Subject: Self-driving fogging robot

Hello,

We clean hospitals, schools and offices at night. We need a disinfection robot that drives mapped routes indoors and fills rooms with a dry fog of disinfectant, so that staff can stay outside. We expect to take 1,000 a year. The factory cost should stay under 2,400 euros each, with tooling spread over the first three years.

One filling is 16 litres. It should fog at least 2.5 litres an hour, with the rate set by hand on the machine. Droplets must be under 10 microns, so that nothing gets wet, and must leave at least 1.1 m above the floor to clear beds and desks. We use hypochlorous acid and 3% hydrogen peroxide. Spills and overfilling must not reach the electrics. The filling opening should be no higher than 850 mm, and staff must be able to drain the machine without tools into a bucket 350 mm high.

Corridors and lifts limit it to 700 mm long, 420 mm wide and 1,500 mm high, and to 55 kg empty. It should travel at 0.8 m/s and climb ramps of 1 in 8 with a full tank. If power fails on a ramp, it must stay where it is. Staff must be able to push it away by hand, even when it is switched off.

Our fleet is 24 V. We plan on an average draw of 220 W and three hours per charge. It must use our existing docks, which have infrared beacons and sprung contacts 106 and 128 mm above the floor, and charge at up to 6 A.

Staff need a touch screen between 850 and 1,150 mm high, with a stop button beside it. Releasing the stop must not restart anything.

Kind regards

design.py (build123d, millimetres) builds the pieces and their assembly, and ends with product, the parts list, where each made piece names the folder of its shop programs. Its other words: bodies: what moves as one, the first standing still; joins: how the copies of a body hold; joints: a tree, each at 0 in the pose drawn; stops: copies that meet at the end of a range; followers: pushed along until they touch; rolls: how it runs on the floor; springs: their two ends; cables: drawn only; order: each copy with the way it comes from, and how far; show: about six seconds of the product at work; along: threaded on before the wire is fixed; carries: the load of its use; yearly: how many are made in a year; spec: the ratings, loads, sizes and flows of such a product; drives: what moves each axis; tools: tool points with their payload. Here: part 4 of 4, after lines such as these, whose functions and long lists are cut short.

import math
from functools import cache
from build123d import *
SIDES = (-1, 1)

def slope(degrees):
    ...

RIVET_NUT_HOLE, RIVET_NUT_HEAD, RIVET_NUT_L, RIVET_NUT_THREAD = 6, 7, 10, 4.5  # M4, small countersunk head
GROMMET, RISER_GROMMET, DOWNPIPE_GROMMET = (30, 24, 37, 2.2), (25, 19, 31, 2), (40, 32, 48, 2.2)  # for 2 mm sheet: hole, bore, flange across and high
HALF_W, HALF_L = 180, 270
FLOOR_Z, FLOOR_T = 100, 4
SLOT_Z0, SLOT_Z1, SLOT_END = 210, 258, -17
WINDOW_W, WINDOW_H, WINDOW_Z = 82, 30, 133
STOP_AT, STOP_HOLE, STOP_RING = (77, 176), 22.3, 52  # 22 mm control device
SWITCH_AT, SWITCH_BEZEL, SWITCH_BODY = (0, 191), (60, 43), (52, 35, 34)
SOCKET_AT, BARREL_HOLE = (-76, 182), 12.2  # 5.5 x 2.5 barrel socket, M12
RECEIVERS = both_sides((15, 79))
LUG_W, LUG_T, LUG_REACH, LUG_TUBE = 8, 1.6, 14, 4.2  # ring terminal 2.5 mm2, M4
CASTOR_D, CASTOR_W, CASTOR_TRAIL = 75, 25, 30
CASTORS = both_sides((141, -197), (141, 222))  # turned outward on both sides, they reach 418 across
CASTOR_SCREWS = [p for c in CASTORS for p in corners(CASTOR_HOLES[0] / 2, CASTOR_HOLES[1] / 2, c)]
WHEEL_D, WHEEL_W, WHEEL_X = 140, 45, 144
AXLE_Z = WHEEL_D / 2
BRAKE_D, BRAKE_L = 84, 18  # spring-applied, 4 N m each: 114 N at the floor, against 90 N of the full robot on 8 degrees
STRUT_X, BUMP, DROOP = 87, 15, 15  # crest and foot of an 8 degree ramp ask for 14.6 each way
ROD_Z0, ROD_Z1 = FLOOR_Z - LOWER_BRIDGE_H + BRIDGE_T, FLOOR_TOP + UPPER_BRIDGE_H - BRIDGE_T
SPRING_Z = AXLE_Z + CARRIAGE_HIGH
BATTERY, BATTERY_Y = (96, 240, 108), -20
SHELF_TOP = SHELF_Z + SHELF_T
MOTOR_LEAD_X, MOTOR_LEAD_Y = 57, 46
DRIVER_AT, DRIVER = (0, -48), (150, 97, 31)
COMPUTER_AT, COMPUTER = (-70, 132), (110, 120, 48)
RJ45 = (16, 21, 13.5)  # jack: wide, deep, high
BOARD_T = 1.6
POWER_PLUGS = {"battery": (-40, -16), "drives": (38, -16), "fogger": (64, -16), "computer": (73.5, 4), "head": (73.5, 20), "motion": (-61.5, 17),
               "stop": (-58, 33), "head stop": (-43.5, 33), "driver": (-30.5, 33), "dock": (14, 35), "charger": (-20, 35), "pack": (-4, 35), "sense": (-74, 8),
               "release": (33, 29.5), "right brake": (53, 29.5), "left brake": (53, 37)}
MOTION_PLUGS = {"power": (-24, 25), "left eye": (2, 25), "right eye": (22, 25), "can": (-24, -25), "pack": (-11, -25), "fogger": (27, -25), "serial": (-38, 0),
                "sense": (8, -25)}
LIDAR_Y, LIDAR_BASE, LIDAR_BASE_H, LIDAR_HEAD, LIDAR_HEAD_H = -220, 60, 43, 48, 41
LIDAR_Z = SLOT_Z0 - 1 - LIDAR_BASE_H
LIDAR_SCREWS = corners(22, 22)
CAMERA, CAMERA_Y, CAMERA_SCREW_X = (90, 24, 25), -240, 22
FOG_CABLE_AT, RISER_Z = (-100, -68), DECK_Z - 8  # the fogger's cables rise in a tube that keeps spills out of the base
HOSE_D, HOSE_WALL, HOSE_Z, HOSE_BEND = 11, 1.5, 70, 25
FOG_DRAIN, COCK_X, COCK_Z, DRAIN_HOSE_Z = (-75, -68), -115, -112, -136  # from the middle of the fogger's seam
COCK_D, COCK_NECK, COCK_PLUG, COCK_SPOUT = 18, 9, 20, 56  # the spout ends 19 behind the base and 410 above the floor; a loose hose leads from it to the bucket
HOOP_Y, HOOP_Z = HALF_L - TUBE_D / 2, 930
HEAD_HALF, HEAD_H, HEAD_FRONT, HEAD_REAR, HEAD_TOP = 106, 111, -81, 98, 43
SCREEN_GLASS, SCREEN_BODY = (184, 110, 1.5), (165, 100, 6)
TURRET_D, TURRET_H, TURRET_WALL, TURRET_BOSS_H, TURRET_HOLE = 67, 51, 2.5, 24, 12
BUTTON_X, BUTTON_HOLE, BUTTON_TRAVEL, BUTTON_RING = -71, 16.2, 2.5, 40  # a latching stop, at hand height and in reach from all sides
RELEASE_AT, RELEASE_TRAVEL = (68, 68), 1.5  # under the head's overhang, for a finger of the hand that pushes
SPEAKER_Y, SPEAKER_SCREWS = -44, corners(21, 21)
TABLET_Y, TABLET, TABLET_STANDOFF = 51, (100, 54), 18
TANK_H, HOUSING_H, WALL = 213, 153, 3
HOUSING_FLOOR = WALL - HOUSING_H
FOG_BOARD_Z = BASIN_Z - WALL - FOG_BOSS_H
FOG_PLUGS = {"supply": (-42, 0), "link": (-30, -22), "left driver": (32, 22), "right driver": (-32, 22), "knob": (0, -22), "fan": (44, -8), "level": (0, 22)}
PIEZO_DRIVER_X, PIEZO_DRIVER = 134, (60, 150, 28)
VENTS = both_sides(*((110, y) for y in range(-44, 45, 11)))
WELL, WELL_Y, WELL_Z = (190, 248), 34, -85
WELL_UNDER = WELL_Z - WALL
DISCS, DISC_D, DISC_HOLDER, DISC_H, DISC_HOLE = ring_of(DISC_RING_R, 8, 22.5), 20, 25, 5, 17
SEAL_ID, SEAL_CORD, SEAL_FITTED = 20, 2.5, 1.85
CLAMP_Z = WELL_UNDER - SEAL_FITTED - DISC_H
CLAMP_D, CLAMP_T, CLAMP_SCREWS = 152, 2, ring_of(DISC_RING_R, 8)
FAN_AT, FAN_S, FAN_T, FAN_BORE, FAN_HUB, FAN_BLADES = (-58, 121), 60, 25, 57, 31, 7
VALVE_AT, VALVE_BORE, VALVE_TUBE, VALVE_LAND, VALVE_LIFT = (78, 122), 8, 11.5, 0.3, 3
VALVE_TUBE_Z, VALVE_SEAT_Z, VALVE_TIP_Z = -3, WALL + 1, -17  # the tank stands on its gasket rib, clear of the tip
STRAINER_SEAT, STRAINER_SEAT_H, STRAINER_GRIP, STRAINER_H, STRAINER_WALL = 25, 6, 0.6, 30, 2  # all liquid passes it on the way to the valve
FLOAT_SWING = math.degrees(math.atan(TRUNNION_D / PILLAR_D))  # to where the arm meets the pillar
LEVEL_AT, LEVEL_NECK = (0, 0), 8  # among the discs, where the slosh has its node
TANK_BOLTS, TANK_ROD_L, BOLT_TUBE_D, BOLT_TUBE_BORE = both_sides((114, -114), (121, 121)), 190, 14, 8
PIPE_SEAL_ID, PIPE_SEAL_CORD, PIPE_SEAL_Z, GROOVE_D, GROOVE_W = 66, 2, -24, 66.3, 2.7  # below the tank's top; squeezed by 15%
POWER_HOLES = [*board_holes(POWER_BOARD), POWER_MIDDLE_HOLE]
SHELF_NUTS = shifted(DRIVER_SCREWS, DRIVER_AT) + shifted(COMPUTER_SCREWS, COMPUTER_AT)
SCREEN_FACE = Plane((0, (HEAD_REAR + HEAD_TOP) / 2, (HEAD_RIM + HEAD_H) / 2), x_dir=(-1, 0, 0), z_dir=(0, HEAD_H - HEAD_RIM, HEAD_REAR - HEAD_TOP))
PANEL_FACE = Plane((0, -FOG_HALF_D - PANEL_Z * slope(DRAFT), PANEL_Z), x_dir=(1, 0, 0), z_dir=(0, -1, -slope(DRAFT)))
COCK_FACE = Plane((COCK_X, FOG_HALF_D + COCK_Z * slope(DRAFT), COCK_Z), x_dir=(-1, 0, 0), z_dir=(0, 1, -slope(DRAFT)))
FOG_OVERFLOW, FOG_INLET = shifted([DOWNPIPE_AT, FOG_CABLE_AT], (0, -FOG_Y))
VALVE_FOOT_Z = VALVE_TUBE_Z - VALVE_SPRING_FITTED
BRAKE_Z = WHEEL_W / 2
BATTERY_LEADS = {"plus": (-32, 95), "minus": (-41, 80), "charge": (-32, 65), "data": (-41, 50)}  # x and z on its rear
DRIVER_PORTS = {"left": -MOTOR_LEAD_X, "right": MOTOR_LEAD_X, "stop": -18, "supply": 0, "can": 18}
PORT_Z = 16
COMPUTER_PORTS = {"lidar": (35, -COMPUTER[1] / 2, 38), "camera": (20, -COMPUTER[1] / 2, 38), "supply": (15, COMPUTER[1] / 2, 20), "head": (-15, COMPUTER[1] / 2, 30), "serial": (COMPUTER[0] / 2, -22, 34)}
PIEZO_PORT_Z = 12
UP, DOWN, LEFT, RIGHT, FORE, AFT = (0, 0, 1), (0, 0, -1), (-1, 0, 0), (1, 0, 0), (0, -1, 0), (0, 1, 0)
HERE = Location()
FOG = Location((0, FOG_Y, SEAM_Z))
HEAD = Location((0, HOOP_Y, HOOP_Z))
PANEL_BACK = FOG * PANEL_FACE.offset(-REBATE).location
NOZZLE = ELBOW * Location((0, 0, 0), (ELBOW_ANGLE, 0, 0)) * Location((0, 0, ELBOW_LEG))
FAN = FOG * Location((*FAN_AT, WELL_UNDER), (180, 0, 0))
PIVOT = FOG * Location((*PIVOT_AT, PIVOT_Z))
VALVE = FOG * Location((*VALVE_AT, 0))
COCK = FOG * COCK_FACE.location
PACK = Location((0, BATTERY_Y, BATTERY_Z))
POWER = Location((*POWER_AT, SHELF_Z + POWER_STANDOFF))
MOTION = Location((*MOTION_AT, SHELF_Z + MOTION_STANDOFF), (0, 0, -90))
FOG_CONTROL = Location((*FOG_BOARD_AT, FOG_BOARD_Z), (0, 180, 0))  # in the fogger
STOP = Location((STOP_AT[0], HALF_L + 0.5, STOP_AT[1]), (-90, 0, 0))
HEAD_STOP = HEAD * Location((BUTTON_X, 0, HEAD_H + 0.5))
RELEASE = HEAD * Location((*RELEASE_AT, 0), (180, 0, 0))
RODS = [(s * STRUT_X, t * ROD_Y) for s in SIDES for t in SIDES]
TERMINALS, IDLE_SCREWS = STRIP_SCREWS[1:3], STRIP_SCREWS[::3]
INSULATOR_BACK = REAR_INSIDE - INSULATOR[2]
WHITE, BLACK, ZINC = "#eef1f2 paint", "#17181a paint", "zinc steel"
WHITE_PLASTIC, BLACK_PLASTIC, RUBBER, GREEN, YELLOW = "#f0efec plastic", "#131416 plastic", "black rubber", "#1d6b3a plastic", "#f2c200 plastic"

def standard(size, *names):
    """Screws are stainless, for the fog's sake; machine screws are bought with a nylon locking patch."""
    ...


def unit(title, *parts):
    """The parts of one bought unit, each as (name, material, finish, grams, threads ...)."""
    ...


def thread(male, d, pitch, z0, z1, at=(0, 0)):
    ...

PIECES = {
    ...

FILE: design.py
    **standard("ISO10511 M3", "Insulator nut", "Speaker nut"),
    "Disc seal": {"bought": f"ORING {SEAL_ID}x{SEAL_CORD}", "material": "rubber FKM"},
    "Pipe seal": {"bought": f"ORING {PIPE_SEAL_ID}x{PIPE_SEAL_CORD}", "material": "rubber FKM"},
    **unit("blind rivet nut M4, small countersunk head, sheet 0.5-3, steel", ("Rivet nut", "steel", ZINC, 1.1, thread(False, 4, 0.7, -RIVET_NUT_L, RIVET_NUT_THREAD - RIVET_NUT_L))),
    **unit("sealing washer 6.4 x 14 x 2, stainless with a bonded FKM face", ("Tank washer", "stainless steel", "stainless steel", 1.2)),
    **unit(f"push-on strainer cap for a {STRAINER_SEAT} mm seat, silicone with 100 micron mesh", ("Strainer", "silicone", "grey rubber", 4)),
    "Drain hose": {"bought": "silicone hose 8 x 11, 290 long", "material": "silicone", "finish": "clear", "grams": 15, "tube": HOSE_D},

    **unit("swivel castor with thread guards, 75 x 25 polyurethane, 100 high, M6 plate, 60 kg",
           ("Castor plate", "steel", ZINC, 140), ("Castor fork", "steel", BLACK, 185), ("Castor axle", "steel", ZINC, 17),
           ("Castor wheel", "nylon", "#dddddb plastic", 50), ("Castor tyre", "polyurethane", RUBBER, 38)),
    **unit("brushless hub servo motor 24 V 150 W, 5 N m, with spring-applied brake 4 N m 24 V 10 W, 1024 line encoder and 140 x 45 tyre",
           ("Motor axle", "steel", "steel", 125), ("Motor stator", "electrical steel and copper", "copper", 1020), ("Motor encoder", "FR4", GREEN, 12),
           ("Motor magnets", "neodymium on steel", "nickel", 180), ("Motor shell", "aluminium", BLACK, 290), ("Motor cover", "aluminium", BLACK, 125),
           ("Motor bearing", "steel", "steel", 30), ("Motor seal", "rubber NBR", RUBBER, 2), ("Motor tyre", "rubber", RUBBER, 250),
           ("Brake body", "steel", "blackened steel", 560), ("Brake disc", "steel", "steel", 70)),
    **unit("linear ball bush 12 x 21 x 30, standard, 410 N", ("Bush", "bearing steel", "ground steel", 32)),
    **unit("lithium battery pack 24 V 35 Ah, with protection board on CAN, charging socket, 30 A fuse and thermistor", ("Battery", "ABS", "#27549c plastic", 5300)),
    **unit("two-channel servo driver 24 V, 15 A peak a channel, CAN, brake output 2 A, stop input that cuts torque and brake output", ("Motor driver", "aluminium", "dark grey paint", 380)),
    **unit("fanless navigation computer 12 V 15 W", ("Navigation computer", "aluminium", "aluminium", 620)),
    **unit("360 degree lidar 5 V 2 W, 20 m, with brushless motor and encoder",
           ("Lidar base", "PC", BLACK_PLASTIC, 130, *(thread(False, 3, 0.5, 0, 8, p) for p in LIDAR_SCREWS)), ("Lidar head", "PC", BLACK_PLASTIC, 60)),
    **unit("infrared depth camera, USB 5 V 2 W", ("Depth camera", "aluminium", "aluminium", 72,
           *({"male": False, "d": 3, "pitch": 0.5, "from": [s * CAMERA_SCREW_X, 0, 0], "to": [s * CAMERA_SCREW_X, -8, 0]} for s in SIDES))),
    **unit("pocket 4G router, self-contained", ("Router", "ABS", "#dedee2 plastic", 130)),
    **unit("emergency stop button 22 mm, 30 mm head, twist release, 2 NC",
           ("Stop button body", "PA6", BLACK_PLASTIC, 14, thread(True, 22, 1.5, -13, -0.5)), ("Stop button head", "PA6", "red plastic", 9),
           ("Stop button nut", "PA6", "grey plastic", 4, thread(False, 22, 1.5, -8, -2)), ("Stop button contacts", "PA6", "grey plastic", 28)),
    **unit("yellow legend ring for a 22 mm stop button", ("Stop button ring", "PC", YELLOW, 1)),
    **unit("yellow legend ring for a 16 mm stop button", ("Head button ring", "PC", YELLOW, 0.6)),
    **unit("snap-in rocker switch with breaker, 2 poles, 32 V 30 A", ("Main switch", "PA6", BLACK_PLASTIC, 55)),
    **unit("barrel socket 5.5 x 2.5, M12, 30 V 8 A", ("Charge socket", "brass", "nickel", 9, thread(True, 12, 1, -14, 0))),
    **unit("infrared receiver 5 V, 38 kHz, M12", ("Dock receiver", "PC", BLACK_PLASTIC, 4, thread(True, 12, 1, -16, 0))),
    **unit("panel nut M12 x 1, 14 across flats", ("Barrel nut", "brass", "nickel", 1.4, thread(False, 12, 1, 0, 3))),
    **{name: {"bought": f"rubber grommet for a {hole} mm hole, {hole} x {bore}, 2 mm panel", "material": "rubber", "finish": RUBBER, "grams": grams, "flexible": True}
       for name, (hole, bore, *_), grams in (("Grommet", GROMMET, 4.22), ("Riser grommet", RISER_GROMMET, 2.99), ("Downpipe grommet", DOWNPIPE_GROMMET, 6.93))},
    **unit("7 inch IPS touch screen 5 V 2 W, with adhesive cover glass", ("Screen", "glass", "#0c0d10 plastic", 170)),
    **unit("display computer 12 V 5 W, with wireless link and amplifier", ("Display computer", "FR4", GREEN, 60)),
    **unit("loudspeaker 52 mm, 4 ohm 5 W", ("Speaker", "steel", "blackened steel", 95)),
    **unit("infrared camera module, USB 5 V 1 W", ("Ceiling camera", "FR4", BLACK_PLASTIC, 14)),
    **unit("latching mushroom stop button 16 mm, twist release, 2 NC with positive opening", ("Head button", "PA6", BLACK_PLASTIC, 8, thread(True, 16, 1, -12, 0)),
           ("Head button cap", "PA6", "red plastic", 3), ("Head button nut", "brass", "nickel", 2.5, thread(False, 16, 1, 0, 3))),
    **unit("hold-to-run push button 12 mm, flush, 1 NO, 36 V 2 A", ("Release button body", "stainless steel", "stainless steel", 5, thread(True, 12, 0.75, -12, 0)),
           ("Release button cap", "stainless steel", "stainless steel", 0.8), ("Release button nut", "brass", "nickel", 1.1, thread(False, 12, 0.75, 0, 3))),
    **unit("rotary potentiometer 16 mm, 10k linear, D shaft 15, M7", ("Potentiometer body", "steel", ZINC, 6.5, thread(True, 7, 0.75, 1, 7)),
           ("Potentiometer shaft", "aluminium", "aluminium", 1.3), ("Potentiometer nut", "brass", "nickel", 0.8, thread(False, 7, 0.75, 0, 2.5))),
    **unit("four-channel ultrasonic driver 24 V 80 W, 1.7 MHz", ("Piezo driver", "aluminium", "aluminium", 230)),
    **unit("glass-faced piezo disc 20 mm, 1.7 MHz, 375 mL/h, in its holder", ("Piezo disc", "ceramic", "grey plastic", 5)),
    **unit("splash-proof axial fan 60 x 60 x 25 with brushless motor, 24 V 2 W, 38 m3/h", ("Fan frame", "PBT", BLACK_PLASTIC, 38), ("Fan rotor", "PBT", "dark grey plastic", 26)),
    **unit("PVC pipe elbow 45 degrees, two sockets for 75 mm", ("Elbow", "PVC", WHITE_PLASTIC, 95)),
    **unit("reed float switch M8 with two floats, 100 V 0.5 A, with sealing face", ("Level switch", "PP", WHITE_PLASTIC, 13, thread(True, LEVEL_NECK, 1.25, -13, 0)),
           ("Level switch nut", "PP", WHITE_PLASTIC, 0.4, thread(False, LEVEL_NECK, 1.25, 0, 4))),
    **unit("panel-mount plastic drain cock, bore 6, quarter turn, barb and turned-down spout for 8 mm hose, M12 neck",
           ("Drain cock body", "PVC", WHITE_PLASTIC, 16, thread(True, 12, 1, -COCK_NECK, 0)),
           ("Drain cock lever", "PP", WHITE_PLASTIC, 2), ("Drain cock nut", "PVC", WHITE_PLASTIC, 0.6, thread(False, 12, 1, 0, 3))),
}


# ---------------------------------------------------------------- Links and joins

def copies(name, *numbers):
    return [f"{name}-{k}" for k in numbers]


def every(name, count):
    return copies(name, *range(1, count + 1))


def one_each(k, *names):
    return [f"{name}-{k}" for name in names]


def joined(kind, pieces, host):
    return [[piece, host, kind] for piece in pieces]


def xyz(vector):
    return [round(v, 3) for v in vector]


def spot(place, *point):
    return xyz((place * Location(point)).position)


DRIVE_SIDES = [(1, "left", -1), (2, "right", 1)]
CASTOR_NAMES = ["front left", "rear left", "front right", "rear right"]


def pair(k):
    """Numbers of the two copies on one side, and of the two on the level below them."""
    return (2 * k - 1, 2 * k), (2 * k + 3, 2 * k + 4)


def bridge_nuts(k):
    return copies("Bridge nut", *range(4 * k - 3, 4 * k + 1))


def stator_parts(k):
    return one_each(k, "Motor axle", "Motor stator", "Motor encoder", "Brake body")


def rotor_parts(k):
    return one_each(k, "Motor magnets", "Motor shell", "Motor cover", "Motor seal", "Motor tyre", "Brake disc") + copies("Motor bearing", *pair(k)[0])


BODIES, JOINTS, STOPS, SPRINGS, DRIVES, JOINS = {"frame": []}, [], [], [], [], []
for k, side, s in DRIVE_SIDES:
    upper, lower = pair(k)
    carriage, wheel = f"{side} carriage", f"{side} wheel"
    BODIES[carriage] = one_each(k, "Carriage", "Axle cap") + copies("Bush", *upper, *lower) + copies("Cap screw", *upper) + stator_parts(k)
    BODIES[wheel] = rotor_parts(k)
    JOINTS += [{"name": f"{side} suspension", "type": "slide", "on": "frame", "moves": carriage, "at": [s * STRUT_X, 0, AXLE_Z], "axis": UP, "range": [-DROOP, BUMP]},
               {"name": wheel, "type": "hinge", "on": carriage, "moves": wheel, "at": [s * WHEEL_X, 0, AXLE_Z], "axis": RIGHT}]
    STOPS += [{"joint": f"{side} suspension", "at": BUMP, "between": [f"Carriage-{k}", f"Rubber stop-{upper[0]}"]},
              {"joint": f"{side} suspension", "at": -DROOP, "between": one_each(lower[0], "Bush", "Rubber stop")}]
    SPRINGS += [{"copy": f"Spring-{n}", "from": [carriage, [*RODS[n - 1], SPRING_Z]], "to": ["frame", [*RODS[n - 1], ROD_Z1]]} for n in upper]
    DRIVES.append({"joint": wheel, "by": one_each(k, "Motor stator", "Motor magnets"), "rated": 5, "peak": 10, "speed": 816, "brake": True})
    JOINS += joined("glue", copies("Bush", *upper, *lower), f"Carriage-{k}") + joined("press", bridge_nuts(k), f"Upper bridge-{k}")
    JOINS += [[f"Rubber stop-{n}", f"Guide rod-{rod}", "press"] for level_pair in (upper, lower) for n, rod in zip(level_pair, upper)]
    JOINS += [[f"Rod circlip-{n}", f"Guide rod-{n}", "snap"] for n in upper]
for k, (name, at) in enumerate(zip(CASTOR_NAMES, CASTORS), 1):
    BODIES[f"{name} fork"] = one_each(k, "Castor fork", "Castor axle")
    BODIES[f"{name} castor"] = one_each(k, "Castor wheel", "Castor tyre")
    JOINTS += [{"name": f"{name} swivel", "type": "hinge", "on": "frame", "moves": f"{name} fork", "at": [*at, FLOOR_Z], "axis": UP},
               {"name": f"{name} castor", "type": "hinge", "on": f"{name} fork", "moves": f"{name} castor", "at": [at[0], at[1] + CASTOR_TRAIL, CASTOR_D / 2], "axis": RIGHT}]
BODIES |= {"lidar": ["Lidar head-1"], "knob": ["Knob-1", "Potentiometer shaft-1"], "fan": ["Fan rotor-1"],
           "float": ["Float cup-1", "Float lid-1", "Float weight-1", "Float screw-1"], "tank valve": ["Valve stem-1", "Valve pad-1"], "drain cock": ["Drain cock lever-1"], "stop button": ["Stop button head-1"],
           "head stop": ["Head button cap-1"], "brake release": ["Release button cap-1"]}
JOINTS += [
    {"name": "lidar", "type": "hinge", "on": "frame", "moves": "lidar", "at": [0, LIDAR_Y, SLOT_Z0], "axis": UP},
    {"name": "knob", "type": "hinge", "on": "frame", "moves": "knob", "at": spot(PANEL_BACK, 0, 0, 0), "axis": list(-PANEL_FACE.z_dir), "range": [-150, 150],
     "holds_by": ["Potentiometer body-1", "Potentiometer shaft-1"]},
    {"name": "fan", "type": "hinge", "on": "frame", "moves": "fan", "at": spot(FAN, 0, 0, 0), "axis": UP},
    {"name": "float", "type": "hinge", "on": "frame", "moves": "float", "at": spot(PIVOT, 0, 0, 0), "axis": FORE, "range": [-FLOAT_SWING, FLOAT_SWING], "holds_by": "load"},
    # The valve's stem is also free to turn in its round bore
    {"name": "tank valve", "type": "slide", "on": "frame", "moves": "tank valve", "at": spot(VALVE, 0, 0, 0), "axis": UP, "range": [0, VALVE_LIFT]},
    {"name": "drain cock", "type": "hinge", "on": "frame", "moves": "drain cock", "at": spot(COCK, 0, 0, COCK_PLUG), "axis": list(COCK_FACE.y_dir), "range": [0, 90],
     "holds_by": ["Drain cock body-1", "Drain cock lever-1"]},
    {"name": "stop button", "type": "slide", "on": "frame", "moves": "stop button", "at": spot(STOP, 0, 0, 39), "axis": FORE, "range": [0, 5]},
    {"name": "head stop", "type": "slide", "on": "frame", "moves": "head stop", "at": spot(HEAD_STOP, 0, 0, 11), "axis": DOWN, "range": [0, BUTTON_TRAVEL]},
    {"name": "brake release", "type": "slide", "on": "frame", "moves": "brake release", "at": spot(RELEASE, 0, 0, 1.5), "axis": UP, "range": [0, RELEASE_TRAVEL]},
]
STOPS += [*({"joint": "float", "at": s * FLOAT_SWING, "between": ["Float lid-1", "Basin-1"]} for s in SIDES),
          {"joint": "tank valve", "at": 0, "between": ["Valve pad-1", "Tank floor-1"]}, {"joint": "tank valve", "at": VALVE_LIFT, "between": ["Valve stem-1", "Tank floor-1"]}]
SPRINGS.append({"copy": "Valve spring-1", "from": ["tank valve", spot(VALVE, 0, 0, VALVE_FOOT_Z)], "to": ["frame", spot(VALVE, 0, 0, VALVE_TUBE_Z)]})
DRIVES += [{"joint": "lidar", "by": ["Lidar base-1", "Lidar head-1"], "rated": 0.005, "peak": 0.01, "speed": 3600, "brake": False},
           {"joint": "fan", "by": ["Fan frame-1", "Fan rotor-1"], "rated": 0.002, "peak": 0.004, "speed": 27000, "brake": False}]
for k, side, s in DRIVE_SIDES:
    wall, leg, cheek = (f"{side.title()} {name}-1" for name in ("side", "leg", "cheek"))
    corner = [f"Corner cap-{k}", *copies("Corner cheek", *pair(k)[0])]
    JOINS += joined("weld", one_each(1, "Lower nose", "Slot floor", "Slot wall", "Upper nose", "Cross rail"), wall) + joined("crimp", copies("Rivet nut", *pair(k)[0]), leg)
    JOINS += joined("weld", ["Foot rail-1", *corner], leg) + joined("weld", corner, "Top rail-1") + joined("weld", corner[1:], corner[0])
    JOINS += joined("press", copies("Shell nut", *pair(k)[0]) + copies("Deck nut", *range(4 * k - 3, 4 * k + 1)), wall)
    JOINS += joined("press", copies("Head nut", *pair(k)[0]), cheek) + [[cheek, "Head shell-1", "weld"]]
JOINS += [
    *joined("weld", ["Lower nose-1", "Slot wall-1"], "Slot floor-1"), ["Slot wall-1", "Upper nose-1", "weld"],
    *joined("weld", ["Top rail-1", "Foot rail-1"], "Centre post-1"),
    ["Tank floor-1", "Tank shell-1", "weld"], ["Float lid-1", "Float cup-1", "weld"],  # both on a hot plate, to fixed stops; the beads are trimmed flush
    *joined("crimp", copies("Rivet nut", 5, 6, 7, 8), "Top rail-1"), *joined("crimp", copies("Rivet nut", 9, 10), "Foot rail-1"),
    *joined("press", every("Battery stud", 4), "Battery tray-1"),
    *joined("press", every("Castor nut", len(CASTOR_SCREWS)), "Floor plate-1"),
    *joined("press", every("Shelf nut", len(SHELF_NUTS)) + every("Motion standoff", 4) + every("Power standoff", len(POWER_HOLES)), "Shelf-1"),
    *joined("press", every("Hoop nut", 4), "Cross rail-1"), *joined("press", every("Rear nut", 2) + every("Insulator stud", 4), "Rear panel-1"),
    ["Tray nut-1", "Deck-1", "press"],
    *joined("press", every("Gusset nut", 4) + every("Fogger nut", 4), "Tray-1"),
    *joined("press", every("Head standoff", 4) + every("Speaker stud", 4), "Head floor-1"),
    ["Knob-1", "Potentiometer shaft-1", "press"], ["Valve pad-1", "Valve stem-1", "press"], *joined("press", ["Pipe foot-1", "Tank floor-1"], "Pipe seal-1"),
    *joined("clamp", every("Conduit clip", 2), "Conduit-1"), *joined("press", every("Tank insert", len(TANK_BOLTS)), "Basin-1"), ["Strainer-1", "Tank floor-1", "press"],
    ["Main switch-1", "Rear panel-1", "snap"], *joined("snap", ["Riser grommet-1", "Downpipe grommet-1"], "Deck-1"), *joined("snap", every("Grommet", 2), "Shelf-1"),
    ["Riser-1", "Riser grommet-1", "press"], ["Downpipe-1", "Downpipe grommet-1", "press"],
    *joined("press", ["Hose-1", "Drain hose-1"], "Basin-1"), ["Drain hose-1", "Drain cock body-1", "press"],
    ["Hose clip-1", "Hose-1", "clamp"], *joined("clamp", copies("Hose clip", 2, 3), "Drain hose-1"),
    ["Nose window-1", "Lower nose-1", "glue"], ["Turret window-1", "Turret-1", "glue"], ["Knob panel-1", "Fogger housing-1", "glue"],
    ["Screen-1", "Head shell-1", "glue"], ["Router-1", "Deck-1", "glue"], ["Battery pad-1", "Battery strap-1", "glue"],  # all three by adhesive tape
    *joined("glue", ["Pipe foot-1", "Elbow-1"], "Mist pipe-1"), ["Nozzle-1", "Elbow-1", "glue"],
    ["Tank cover-1", "Tank shell-1", "rests"],
]


# ---------------------------------------------------------------- Harness
# Plugs, cable ties and the slack at the rear panel and the hatch are left off

def cable(d, *way, finish=RUBBER, frame=HERE, start=("frame", 0)):
    """A cable along straight runs, with corners of four diameters' radius. Its first points may ride on another body."""
    line = [(frame * Location(tuple(p))).position for p in way]
    runs = [(b - a).normalized() for a, b in zip(line, line[1:])]
    points = [(line[0], runs[0])]
    for corner, before, after in zip(line[1:], runs, runs[1:]):
        reach = 4 * d * slope(before.get_angle(after) / 2)
        points += [(corner - before * reach, before), (corner + after * reach, after)]
    points.append((line[-1], runs[-1]))
    return {"d": d, "finish": finish, "through": [[start[0] if k < start[1] else "frame", xyz(p), xyz(run)] for k, (p, run) in enumerate(points)]}


def plug(board, plugs, name, z, aside=0):
    """Two points of a cable: on a board's socket, and straight above or below it."""
    x, y, top = spot(board, plugs[name][0] + aside, plugs[name][1], BOARD_T)
    return [(x, y, top), (x, y, z)]


def power(name, z, aside=0):
    return plug(POWER, POWER_PLUGS, name, z, aside)


def motion(name, z):
    return plug(MOTION, MOTION_PLUGS, name, z)


def fog(name, z):
    return plug(FOG_CONTROL, FOG_PLUGS, name, z)


def port(at, way, run):
    """The last two points of a cable that runs straight into a socket; way is the side that the socket faces."""
    return [Vector(at) + Vector(way) * run, Vector(at)]


def battery_port(name, run):
    x, z = BATTERY_LEADS[name]
    return port(spot(PACK, x, BATTERY[1] / 2 + 4, z), AFT, run)


def driver_port(x, run):
    return port((x, DRIVER_AT[1] + DRIVER[1] / 2 + 4, SHELF_TOP + PORT_Z), AFT, run)

def computer_port(name, way, run):
    return port(Vector(*COMPUTER_AT, SHELF_TOP) + Vector(COMPUTER_PORTS[name]) + Vector(way) * 4, way, run)


def head_port(x, run):
    return port((x, TABLET_Y - TABLET[1] / 2, TABLET_STANDOFF + 4), FORE, run)


def carried(frame, points):
    return [spot(frame, *p) for p in points]


def harness():
    red, grey, tab_y, contact_y = "red rubber", "grey rubber", HALF_L - SWITCH_BODY[2] - 7, STOP.position.Y - 47
    lug_y, riser_y = INSULATOR_BACK - LUG_TUBE / 2, HALF_L - 27
    lugs = [(x - math.copysign(LUG_REACH, x), lug_y, z) for x, z in TERMINALS]
    inlet_x, inlet_y = FOG_CABLE_AT
    port_z = TABLET_STANDOFF + 4
    jack, tablet_supply = (-TABLET[0] / 2, TABLET_Y, TABLET_STANDOFF + BOARD_T + RJ45[2] / 2), (TABLET[0] / 2, TABLET_Y - 6, TABLET_STANDOFF + BOARD_T + 4)
    leads = [
        cable(4, *battery_port("plus", 55)[::-1], *port((-14, tab_y, SWITCH_AT[1] + 9), FORE, 30), finish=red),
        cable(4, *power("battery", 284, 3.6), (-30, 226, 284), (-30, 226, 218), (-52, 190, 192), *port((-14, tab_y, SWITCH_AT[1] - 9), FORE, 40), finish=red),
        cable(4, *power("battery", 277, -3.6), (-41, 220, 277), *battery_port("minus", 116)),
        cable(5, *power("pack", 290), (-32, 236, 290), *battery_port("charge", 132)),
        cable(3, *motion("pack", 298)[:2], (48, 100, 298), (40, 165, 298), (-48, 228, 298), (-48, 228, 180), *battery_port("data", 95), finish=grey),
        cable(3, *power("stop", 262, -2.5), (-21, 226, 262), (-21, 226, 222), (-30, 208, 164), *port((STOP_AT[0] - 5, contact_y, STOP_AT[1]), FORE, 26), finish=red),
        cable(3, *power("stop", 269, 2.5), (-25, 213, 269), (-25, 213, 210), (50, 190, 205), *port((STOP_AT[0] + 5, contact_y, STOP_AT[1]), FORE, 34), finish=red),
        cable(4, *power("head stop", 260), (7, 256, 293), (0, HOOP_Y + 4.8, 306), *carried(HEAD, [(0, 4.8, 66), (-50, 22, 56), *port((BUTTON_X, 0, HEAD_H - 23.5), DOWN, 31.5)]), finish=red),
        cable(2.5, *power("release", 310), (0, HOOP_Y - 4.5, 310), *carried(HEAD, [(0, -4.5, 56), (50, 40, 52), *port((*RELEASE_AT, 23), UP, 13)])),
        cable(3, *power("driver", 268), (27, 221, 268), (18, 167, 286), (-9, 74, 265), *driver_port(DRIVER_PORTS["stop"], 40), finish=red),
        cable(3, *power("dock", 297, -2.5), (-40, 246, 297), (-40, 246, 150), (5, 236, 140), *port(lugs[1], RIGHT, 24), finish=red),
        cable(3, *power("dock", 301, 2.5), (-45, 246, 301), (-45, 246, 140), (-25, 240, 112), *port(lugs[0], LEFT, 26)),
        cable(4, *power("charger", 283), (SOCKET_AT[0], HALF_L - 44, 283), *port((SOCKET_AT[0], HALF_L - 14, SOCKET_AT[1]), FORE, 30)),
        cable(7, *power("drives", 308), (30, 180, 308), *driver_port(DRIVER_PORTS["supply"], 70)),
        cable(4, *power("computer", 270), (-11, 222, 275), (-29, 220, 267), *computer_port("supply", AFT, 36)),
        cable(4, *power("motion", 270), (52, 179, 267), (83, 158, 274), (104, 137, 275), *motion("power", 272)[::-1]),
        cable(4, *power("sense", 276), (46, 160, 276), (46, 96, 276), *motion("sense", 276)[::-1], finish=grey),
        cable(4, *power("head", 266), (2, 236, 302), (-2.8, HOOP_Y, 314), *carried(HEAD, [(-2.8, 0, 40), (88, 4, 40), *port(tablet_supply, RIGHT, 38)])),
        cable(5, *computer_port("head", AFT, 48)[::-1], (2.2, HOOP_Y, 305), *carried(HEAD, [(2.2, 0, 46), (-92, 2, 46), *port(jack, LEFT, 42)]), finish="blue rubber"),
        cable(3, *motion("can", 266), (DRIVER_PORTS["can"], 68, 266), *driver_port(DRIVER_PORTS["can"], 32), finish=grey),
        cable(3, *motion("serial", SHELF_TOP + COMPUTER_PORTS["serial"][2]), *computer_port("serial", RIGHT, 30), finish=grey),
        cable(4, *port((0, LIDAR_Y + LIDAR_BASE / 2 + 1, LIDAR_Z + 14), AFT, 39)[::-1], (0, -150, 285), (-35, 0, 285), *computer_port("lidar", FORE, 30)),
        cable(4, *port((0, CAMERA_Y, WINDOW_Z), AFT, 50)[::-1], (-14, -150, WINDOW_Z), (-14, -150, 292), (-50, -5, 292), *computer_port("camera", FORE, 30)),
        cable(2.5, *port((RECEIVERS[0][0], HALF_L - 16, RECEIVERS[0][1]), FORE, 11)[::-1], (RECEIVERS[0][0], riser_y, 115), (-62, 250, 160), (-62, 250, 312),
              (36, 160, 290), (52, 90, 290), *motion("left eye", 290)[::-1]),
        cable(2.5, *port((RECEIVERS[1][0], HALF_L - 16, RECEIVERS[1][1]), FORE, 11)[::-1], (RECEIVERS[1][0], riser_y, 120), (-66, 246, 165), (-66, 246, 316),
              (32, 158, 286), (48, 86, 286), *motion("right eye", 286)[::-1]),
        # Only these three leads join the basin to the rest; their loops let it stand 200 above the housing while they are plugged
        cable(7, *power("fogger", 320), (40, 184, 320), (inlet_x - 2.2, inlet_y, 320),
              *carried(FOG, [(FOG_INLET[0] - 2.2, FOG_INLET[1], -106), (118, -96, -122), (112, -168, -112), *fog("supply", -100)[::-1]])),
        cable(4, *motion("fogger", 330), (inlet_x + 3.6, inlet_y, 330),
              *carried(FOG, [(FOG_INLET[0] + 3.6, FOG_INLET[1], -118), (95, -122, -138), (95, -158, -130), *fog("link", -118)[::-1]]), finish=grey),
        cable(3, *fog("knob", -80), (-95, -135, -95), (-95, -168, -110), *port((FOG.inverse() * PANEL_BACK * Location((0, -17.5, -3.55))).position, DOWN, 26), frame=FOG),
        cable(2.5, *fog("fan", -128), (FAN_AT[0], 74, -128), *port((FAN_AT[0], FAN_AT[1] - FAN_S / 2 + 0.2, WELL_UNDER - 12), FORE, 17), frame=FOG),
        cable(2.5, *fog("level", -128), *port((*LEVEL_AT, WELL_Z - 13), DOWN, 30), frame=FOG),
        cable(3, (0, 0, HEAD_H + TURRET_BOSS_H), (0, 0, 72), (-22, 8, 54), *head_port(-18, 14), frame=HEAD),
        cable(2.5, (20, SPEAKER_Y, 27), (34, SPEAKER_Y, 27), (30, -14, port_z), *head_port(30, 20), frame=HEAD),
        cable(0.5, *port(spot(SCREEN_FACE.location, -30, 0, -SCREEN_BODY[2]), -SCREEN_FACE.z_dir, 15)[::-1], *port((30, TABLET_Y + 5, TABLET_STANDOFF + 5), UP, 15), finish="white plastic", frame=HEAD),
    ]
    brake_x, brake_top = WHEEL_X - BRAKE_Z - BRAKE_L / 2, AXLE_Z + BRAKE_D / 2
    brake_ways = {"left": (40, 190), "right": (112, 100)}  # round the downpipe
    for _, side, s in DRIVE_SIDES:
        lane, carriage = DRIVER_PORTS[side], f"{side} carriage"
        leads.append(cable(5, (s * (WHEEL_X - 1), 0, AXLE_Z), (lane, 0, AXLE_Z), (lane, 0, 115), (lane, -45, 160), (lane, MOTOR_LEAD_Y, 195),
                           *driver_port(lane, MOTOR_LEAD_Y - DRIVER_AT[1] - DRIVER[1] / 2 - 4), start=(carriage, 5)))
        leads.append(cable(3, (s * brake_x, 0, brake_top), (s * brake_x, 0, 140), (s * brake_x, -40, 175), (s * brake_x, 36, 205), (s * 62, 38, 205), (s * 62, 38, 327),
                           (*brake_ways[side], 327), *power(f"{side} brake", 327)[::-1], start=(carriage, 3)))
        leads.append(cable(5, *fog(f"{side} driver", -95), (s * PIEZO_DRIVER_X, -105, -95),
                           *port((s * PIEZO_DRIVER_X, 6 - PIEZO_DRIVER[1] / 2, FOG_BOARD_Z - PIEZO_PORT_Z), FORE, 36), frame=FOG))
    for x, y in DISCS:
        leads.append(cable(2.5, (x, y, CLAMP_Z + DISC_H - 1.3), (x, y, -115), *port((math.copysign(PIEZO_DRIVER_X, x), y, FOG_BOARD_Z - PIEZO_DRIVER[2] - 5), DOWN, 48), frame=FOG))
    return leads


# ---------------------------------------------------------------- Order of assembly

def put(names, way=None, travel=40):
    step = {"put": [names] if isinstance(names, str) else names}
    return {**step, "from": xyz(way), "travel": travel} if way else step


def aside(name, way, travel, *steps):
    """A group that is built on the bench, and the step that puts it in."""
    return [{"group": name, "steps": list(steps)}, put(f"@{name}", way, travel)]


def wheel_unit(k, side):
    """The circlips hold the springs' 44 N until the lower bridge is on. The rods' screws are tightened last,
    each against the one at the other end, when the carriage has set the rods."""
    upper, lower = pair(k)
    return [
        *aside(f"{side} strut", UP, 220, put(f"Carriage-{k}"), put(copies("Bush", *upper), DOWN, 70), put(copies("Bush", *lower), DOWN),
               put(stator_parts(k) + rotor_parts(k), DOWN), put(f"Axle cap-{k}", DOWN), put(copies("Cap screw", *upper), DOWN),
               put(copies("Guide rod", *upper), UP, 110), put(copies("Rubber stop", *lower), DOWN), put(copies("Rod shim", *upper), DOWN), put(copies("Rod circlip", *upper), DOWN),
               put(copies("Rubber stop", *upper), UP, 60), put(copies("Spring guide", *upper), UP, 50), put(copies("Spring", *upper), UP, 70),
               *aside(f"{side} bridge", UP, 90, put(f"Upper bridge-{k}"), put(bridge_nuts(k), UP, 90)), put(copies("Rod washer", *upper), UP), put(copies("Rod screw", *upper), UP)),
        put(f"Lower bridge-{k}", DOWN, 80), put(copies("Rod washer", *lower), DOWN), put(copies("Rod screw", *lower), DOWN),
    ]


PANEL_OUT, COCK_OUT, SCREEN_OUT = PANEL_FACE.z_dir, COCK_FACE.z_dir, SCREEN_FACE.z_dir
# Service: the rear panel comes out by its own four screws, and bares fuses, boards and computer; the battery slides out behind it on its tray.
# Wheel units come out upward, and sensors downward. The pipe pulls out and the cover lifts off for filling; the strainer is rinsed through the mouth.
# The cock on the fogger's back drains tank and well. With its four bolts out the tank lifts off, and its valve shuts;
# the basin then lifts with its discs and drivers, far enough to take the drain hose off its barb.
ORDER = [
    put("Floor plate-1"), put(every("Castor nut", len(CASTOR_SCREWS)), UP),
    *(put(one_each(k, "Castor plate", "Castor fork", "Castor axle", "Castor wheel", "Castor tyre"), DOWN) for k in range(1, 5)), put(every("Castor screw", len(CASTOR_SCREWS)), DOWN, 110),
    *wheel_unit(1, "left"), *wheel_unit(2, "right"), put(every("Bridge bolt", 8), DOWN, 80),
    put(every("Guard", 2), DOWN, 110), put(every("Guard screw", 8), DOWN, 80),
    put("Battery stop-1", UP), put(every("Battery stop screw", 2), UP),
    put(every("Post", 4), UP), put(every("Post screw", 4), DOWN), put(every("Post stud", 4), UP),
    *aside("shelf", UP, 40, put("Shelf-1"), put(every("Shelf nut", 8), DOWN), put(every("Motion standoff", 4) + every("Power standoff", len(POWER_HOLES)), DOWN), put(every("Grommet", 2), UP, 10),
           put(["Motor driver-1", "Navigation computer-1"], UP), put(every("Shelf screw", 8), UP, 60),
           put(["Motion board-1", "Power board-1"], UP), put(every("Motion board screw", 4) + every("Power board screw", len(POWER_HOLES)), UP)),
    put(copies("Post", 5, 6, 7, 8), UP),
    *aside("shell", UP, 320, put("Upper nose-1"), put("Slot wall-1", AFT, 180), put("Slot floor-1", DOWN), put("Lower nose-1", DOWN),
           *aside("left wall", LEFT, 60, put("Left side-1"), put(copies("Shell nut", 1, 2), UP, 20), put(copies("Deck nut", 1, 2, 3, 4), DOWN, 20)),
           *aside("right wall", RIGHT, 60, put("Right side-1"), put(copies("Shell nut", 3, 4), UP, 20), put(copies("Deck nut", 5, 6, 7, 8), DOWN, 20)),
           *aside("cross rail", UP, 40, put("Cross rail-1"), put(every("Hoop nut", 4), DOWN)), put("Nose window-1", AFT)),
    put(every("Shell screw", 4), DOWN),
    *aside("sensors", DOWN, 170, put("Sensor hatch-1"),
           *aside("depth camera", UP, 40, put("Camera bracket-1"), put("Depth camera-1", FORE), put(every("Depth camera screw", 2), AFT)), put(copies("Bracket screw", 1, 2), UP, 60),
           *aside("lidar", UP, 60, put("Lidar bracket-1"), put(["Lidar base-1", "Lidar head-1"], UP), put(every("Lidar screw", 4), DOWN, 80)), put(copies("Bracket screw", 3, 4, 5, 6), UP, 80)),
    put(every("Hatch screw", 4), DOWN),
    *aside("deck", UP, 40, put("Deck-1"), put("Tray nut-1", DOWN), put(["Riser grommet-1", "Downpipe grommet-1"], UP, 10)),
    put(copies("Post screw", 5, 6, 7, 8) + every("Deck screw", 6), UP), put("Riser-1", UP), put("Downpipe-1", UP, 280),
    *aside("hoop", UP, 40, put("Foot rail-1"), put("Centre post-1", UP), put("Top rail-1", UP), put("Left leg-1", LEFT), put("Right leg-1", RIGHT),
           put(copies("Corner cheek", 1, 2, 3, 4), UP, 50), put(every("Corner cap", 2), UP, 50),
           put(copies("Rivet nut", 1, 2), LEFT), put(copies("Rivet nut", 3, 4), RIGHT), put(copies("Rivet nut", 5, 6, 7, 8, 9, 10), UP), put(every("Hoop sleeve", 4), UP)),
    put(every("Hoop bolt", 4), UP), put("Conduit-1", UP, 600), put("Conduit clip-2", DOWN, 20), put(every("Tray spacer", 3), UP),
    *aside("tray", UP, 60, put("Tray-1"), put(every("Fogger nut", 4), DOWN), put(copies("Gusset nut", 1, 2), RIGHT), put(copies("Gusset nut", 3, 4), LEFT)),
    put(every("Tray screw", 3), UP, 50), put("Gusset-1", LEFT), put("Gusset-2", RIGHT),
    put(copies("Gusset screw", 1, 2) + copies("Leg screw", 1, 2), LEFT), put(copies("Gusset screw", 3, 4) + copies("Leg screw", 3, 4), RIGHT), put("Router-1", UP),
    *aside("fogger", UP, 40, put("Fogger housing-1"),
           *aside("control", FORE, 40, put("Knob panel-1"), put(["Potentiometer body-1", "Potentiometer shaft-1"], -PANEL_OUT), put("Potentiometer nut-1", PANEL_OUT), put("Knob-1", PANEL_OUT)),
           put(["Drain cock body-1", "Drain cock lever-1"], COCK_OUT), put("Drain cock nut-1", -COCK_OUT),
           *aside("drain hose", -COCK_OUT, 20, put("Drain hose-1"), put("Hose clip-2", UP), put("Hose clip-3", COCK_OUT))),
    *aside("basin", UP, 500, put("Basin-1"), put(every("Disc seal", len(DISCS)), DOWN, 80), put(every("Piezo disc", len(DISCS)), DOWN, 80), put("Clamp plate-1", DOWN, 80),
           put(every("Clamp screw", len(CLAMP_SCREWS)), DOWN, 80), put(["Fan frame-1", "Fan rotor-1"], DOWN, 140), put(every("Fan screw", 4), DOWN, 140),
           put("Level switch-1", UP, 120), put("Level switch nut-1", DOWN, 80),
           put(["Fog board-1", *every("Piezo driver", 2)], DOWN, 140), put(every("Fog board screw", 4) + every("Piezo driver screw", 8), DOWN, 140),
           put("Hose-1", DOWN, 80), put("Hose clip-1", DOWN, 400), put(every("Tank insert", len(TANK_BOLTS)), UP), put("Gasket-1", UP)),
    put(every("Fogger screw", 4), UP, 180),
    *aside("float", UP, 80, put("Float cup-1"), put("Float lid-1", UP), put("Float weight-1", DOWN), put("Float screw-1", DOWN)),
    *aside("tank", UP, 60, put("Tank shell-1"), put("Tank floor-1", DOWN, 230),
           put("Valve spring-1", DOWN), put("Valve stem-1", DOWN), put("Valve pad-1", UP, 220), put("Strainer-1", UP, 220)),
    put(every("Tank washer", len(TANK_BOLTS)), UP, 60), put(every("Tank rod", len(TANK_BOLTS)), UP, 230), put(every("Tank nut", len(TANK_BOLTS)), UP),
    put("Tank cover-1", UP, 70),
    *aside("pipe", UP, 60, put("Mist pipe-1"), put("Pipe foot-1", DOWN), put("Pipe seal-1", DOWN), put("Elbow-1", UP, 60), put("Nozzle-1", Plane(NOZZLE).z_dir)),
    *aside("head floor", UP, 40, put("Head floor-1"), put(every("Head standoff", 4) + every("Speaker stud", 4), DOWN), put(["Display computer-1", "Speaker-1"], UP),
           put(every("Display computer screw", 4) + every("Speaker nut", 4), UP), put(["Release button body-1", "Release button cap-1"], DOWN), put("Release button nut-1", UP)),
    put(every("Head bolt", 4), UP), put("Conduit clip-1", UP),
    *aside("head", UP, 60, put("Head shell-1"),
           *aside("left cheek", LEFT, 40, put("Left cheek-1"), put(copies("Head nut", 1, 2), UP, 20)),
           *aside("right cheek", RIGHT, 40, put("Right cheek-1"), put(copies("Head nut", 3, 4), UP, 20)),
           put("Head button ring-1", UP), put(["Head button-1", "Head button cap-1"], UP), put("Head button nut-1", DOWN, 120),
           *aside("turret", UP, 40, put("Turret-1"), put("Ceiling camera-1", UP), put(every("Turret screw", 4), UP), put("Turret window-1", UP)),
           put(copies("Turret screw", 5, 6, 7, 8), DOWN, 130), put("Screen-1", SCREEN_OUT)),
    put(every("Head screw", 4), DOWN),
    *aside("battery", AFT, 440, put("Battery tray-1"), put(every("Battery stud", 4), DOWN), put("Battery-1", UP),
           *aside("strap", UP, 130, put("Battery strap-1"), put("Battery pad-1", DOWN, 130)), put(every("Battery nut", 4), UP, 130)),
    put(every("Battery screw", 2), UP),
    *aside("rear wall", AFT, 70, put("Rear panel-1"), put(every("Rear nut", 2), UP, 20), put(every("Insulator stud", 4), AFT),
           put("Stop button ring-1", AFT), put(["Stop button body-1", "Stop button head-1"], AFT),
           put("Stop button nut-1", FORE), put("Stop button contacts-1", FORE),
           put(["Main switch-1", "Charge socket-1", *every("Dock receiver", 2)], AFT, 60), put(every("Barrel nut", 3), FORE),
           *aside("dock contacts", FORE, 40, put("Insulator-1"), put(every("Contact strip", 2), AFT), put(every("Strip sleeve", 4), FORE),
                  put(every("Strip washer", 2) + every("Ring terminal", 2), FORE), put(every("Terminal washer", 2), FORE), put(every("Strip screw", 2) + every("Terminal screw", 2), FORE)),
           put(every("Insulator nut", 4), FORE)),
    put(every("Rear screw", 2), DOWN), put(every("Rear bolt", 2), UP),
]


def swivels(front, rear):
    return {f"{name} swivel": front if name.startswith("front") else rear for name in CASTOR_NAMES}


TANK_KG = 16
product = {
    "name": "Autonomous ultrasonic disinfection robot",
    "yearly": 1000,
    "pieces": PIECES,
    "bodies": BODIES,
    "joins": JOINS,
    "joints": JOINTS,
    "stops": STOPS,
    "springs": SPRINGS,
    "followers": [{"joint": "tank valve", "between": ["Valve stem-1", "Float lid-1"], "toward": -1}],
    "drives": DRIVES,
    "rolls": {"along": FORE, "wheels": [[f"{side} wheel", f"Motor tyre-{k}"] for k, side, _ in DRIVE_SIDES]
              + [[f"{name} castor", f"Castor tyre-{k}"] for k, name in enumerate(CASTOR_NAMES, 1)]},
    "tools": [{"on": "Tank floor-1", "at": spot(FOG, 0, 0, TANK_H / 3), "payload_kg": TANK_KG}],
    "carries": [{"on": ["Tank floor-1"], "newtons": 10 * TANK_KG}],
    # Rails, all from the 24 V 35 Ah pack through the main switch and the power board:
    #   24 V switched, behind the contactor, with a clamp and a diode that returns braking energy to the pack:
    #       drives, fuse 20 A: servo driver (cable of 7), and from it each hub motor with its Hall sensors and encoder (cables of 5), 15 A peak
    #       fogger, fuse 10 A: fog board (cable of 7), and from it two ultrasonic drivers of 3.3 A (cables of 5), eight discs and the fan of 0.08 A (cables of 2.5)
    #   12 V 3 A, step-down converter, loaded with 2.7 A at most: navigation computer and display computer (cables of 4)
    #   5 V 1 A, step-down converter: motion board (cable of 4), and from it the two dock receivers (cables of 2.5)
    # Charging at up to 6 A, fuse 7.5 A, goes to the pack's own socket (cable of 5), ahead of the main switch:
    #   from barrel socket or dock strips, each through diodes that keep it dead until a charger feeds it
    # Brakes (cables of 3), 0.4 A each to lift, through two diodes on the power board: from the servo driver's brake output, or from the release button (cable of 2.5).
    #   The pack's charging socket feeds that button through a fuse of 2 A, so it works with a stop pressed, the main switch off or a fuse blown,
    #   and from the charger's lead with no pack at all. The robot can be pushed while it is held, and the brakes close when it is let go.
    # Stop buttons, on the head (cable of 4) and the rear panel (cables of 3), in series: one contact of each drops the contactor and its holding relay,
    #   the other makes the driver cut torque and its brake output (cable of 3). The brakes then close by their springs, and stop 66 kg from 1 m/s in 0.3 m.
    #   Releasing a button starts nothing: the contactor comes back only on a pulse from the motion board, when restart is touched on the screen.
    # Signals: lidar with its motor, and depth camera, on the navigation computer's USB, which feeds them; Ethernet from it to the display computer;
    #   serial line to the motion board; CAN from that to the servo driver and to the pack's protection board, which reports current, charge and heat (cables of 3);
    #   voltages of dock strips, barrel socket, stop loop and switched rail to the motion board (cable of 4): docking ends on contact, and nothing drives with the charger's lead in;
    #   fog enable, low level and high level between motion board and fog board: a high level sounds and sends an alarm, also on the dock, before the standpipe spills;
    #   knob and level switch on the fog board, which holds the low-level signal for 3 s, runs the fan on after the discs, and lets these make at most 2.5 litres in any hour, which takes 50 minutes at full rate; screen, camera and loudspeaker on the display computer.
    "cables": harness(),
    "order": ORDER,
    "show": [
        {"move": {"knob": 150, "lidar": 720, "fan": 720}, "seconds": 1},
        {"move": {"roll": 600, "lidar": 2160, "fan": 2880, "float": FLOAT_SWING}, "seconds": 2, "steady": True},
        {"move": {**swivels(180, 180), "lidar": 2880, "fan": 3960, "float": 0}, "seconds": 0.8},
        {"move": {"roll": 0, "lidar": 4320, "fan": 6120}, "seconds": 2, "steady": True},
        {"move": {**swivels(0, 0), "knob": 0, "lidar": 5040, "fan": 7200}, "seconds": 0.8},
    ],
    "spec": {
        "size": [2 * HALF_W, None, 1368],
        "grams": 50000,
        "volts": 24,
        "watts": 220,
        "run_hours": 3,
        "flows": [
            {"of": "air", "bar": 0.001, "in": spot(FOG, *VENTS[4], HOUSING_FLOOR - 1), "out": spot(NOZZLE, 0, 0, -5), "bore": 4},
            {"of": "water", "bar": 0.02, "in": spot(VALVE, -24, 0, 14), "out": spot(FOG, 30, 0, WELL_Z + 20), "open": {"float": FLOAT_SWING}, "shut": {"float": 0}, "bore": 4},
            {"of": "water", "bar": 0.05, "in": spot(FOG, *FOG_DRAIN, WELL_Z - 2), "out": spot(COCK, 0, -22, COCK_SPOUT), "open": {"drain cock": 90}, "shut": {"drain cock": 0}, "bore": 5},
        ],
    },
}
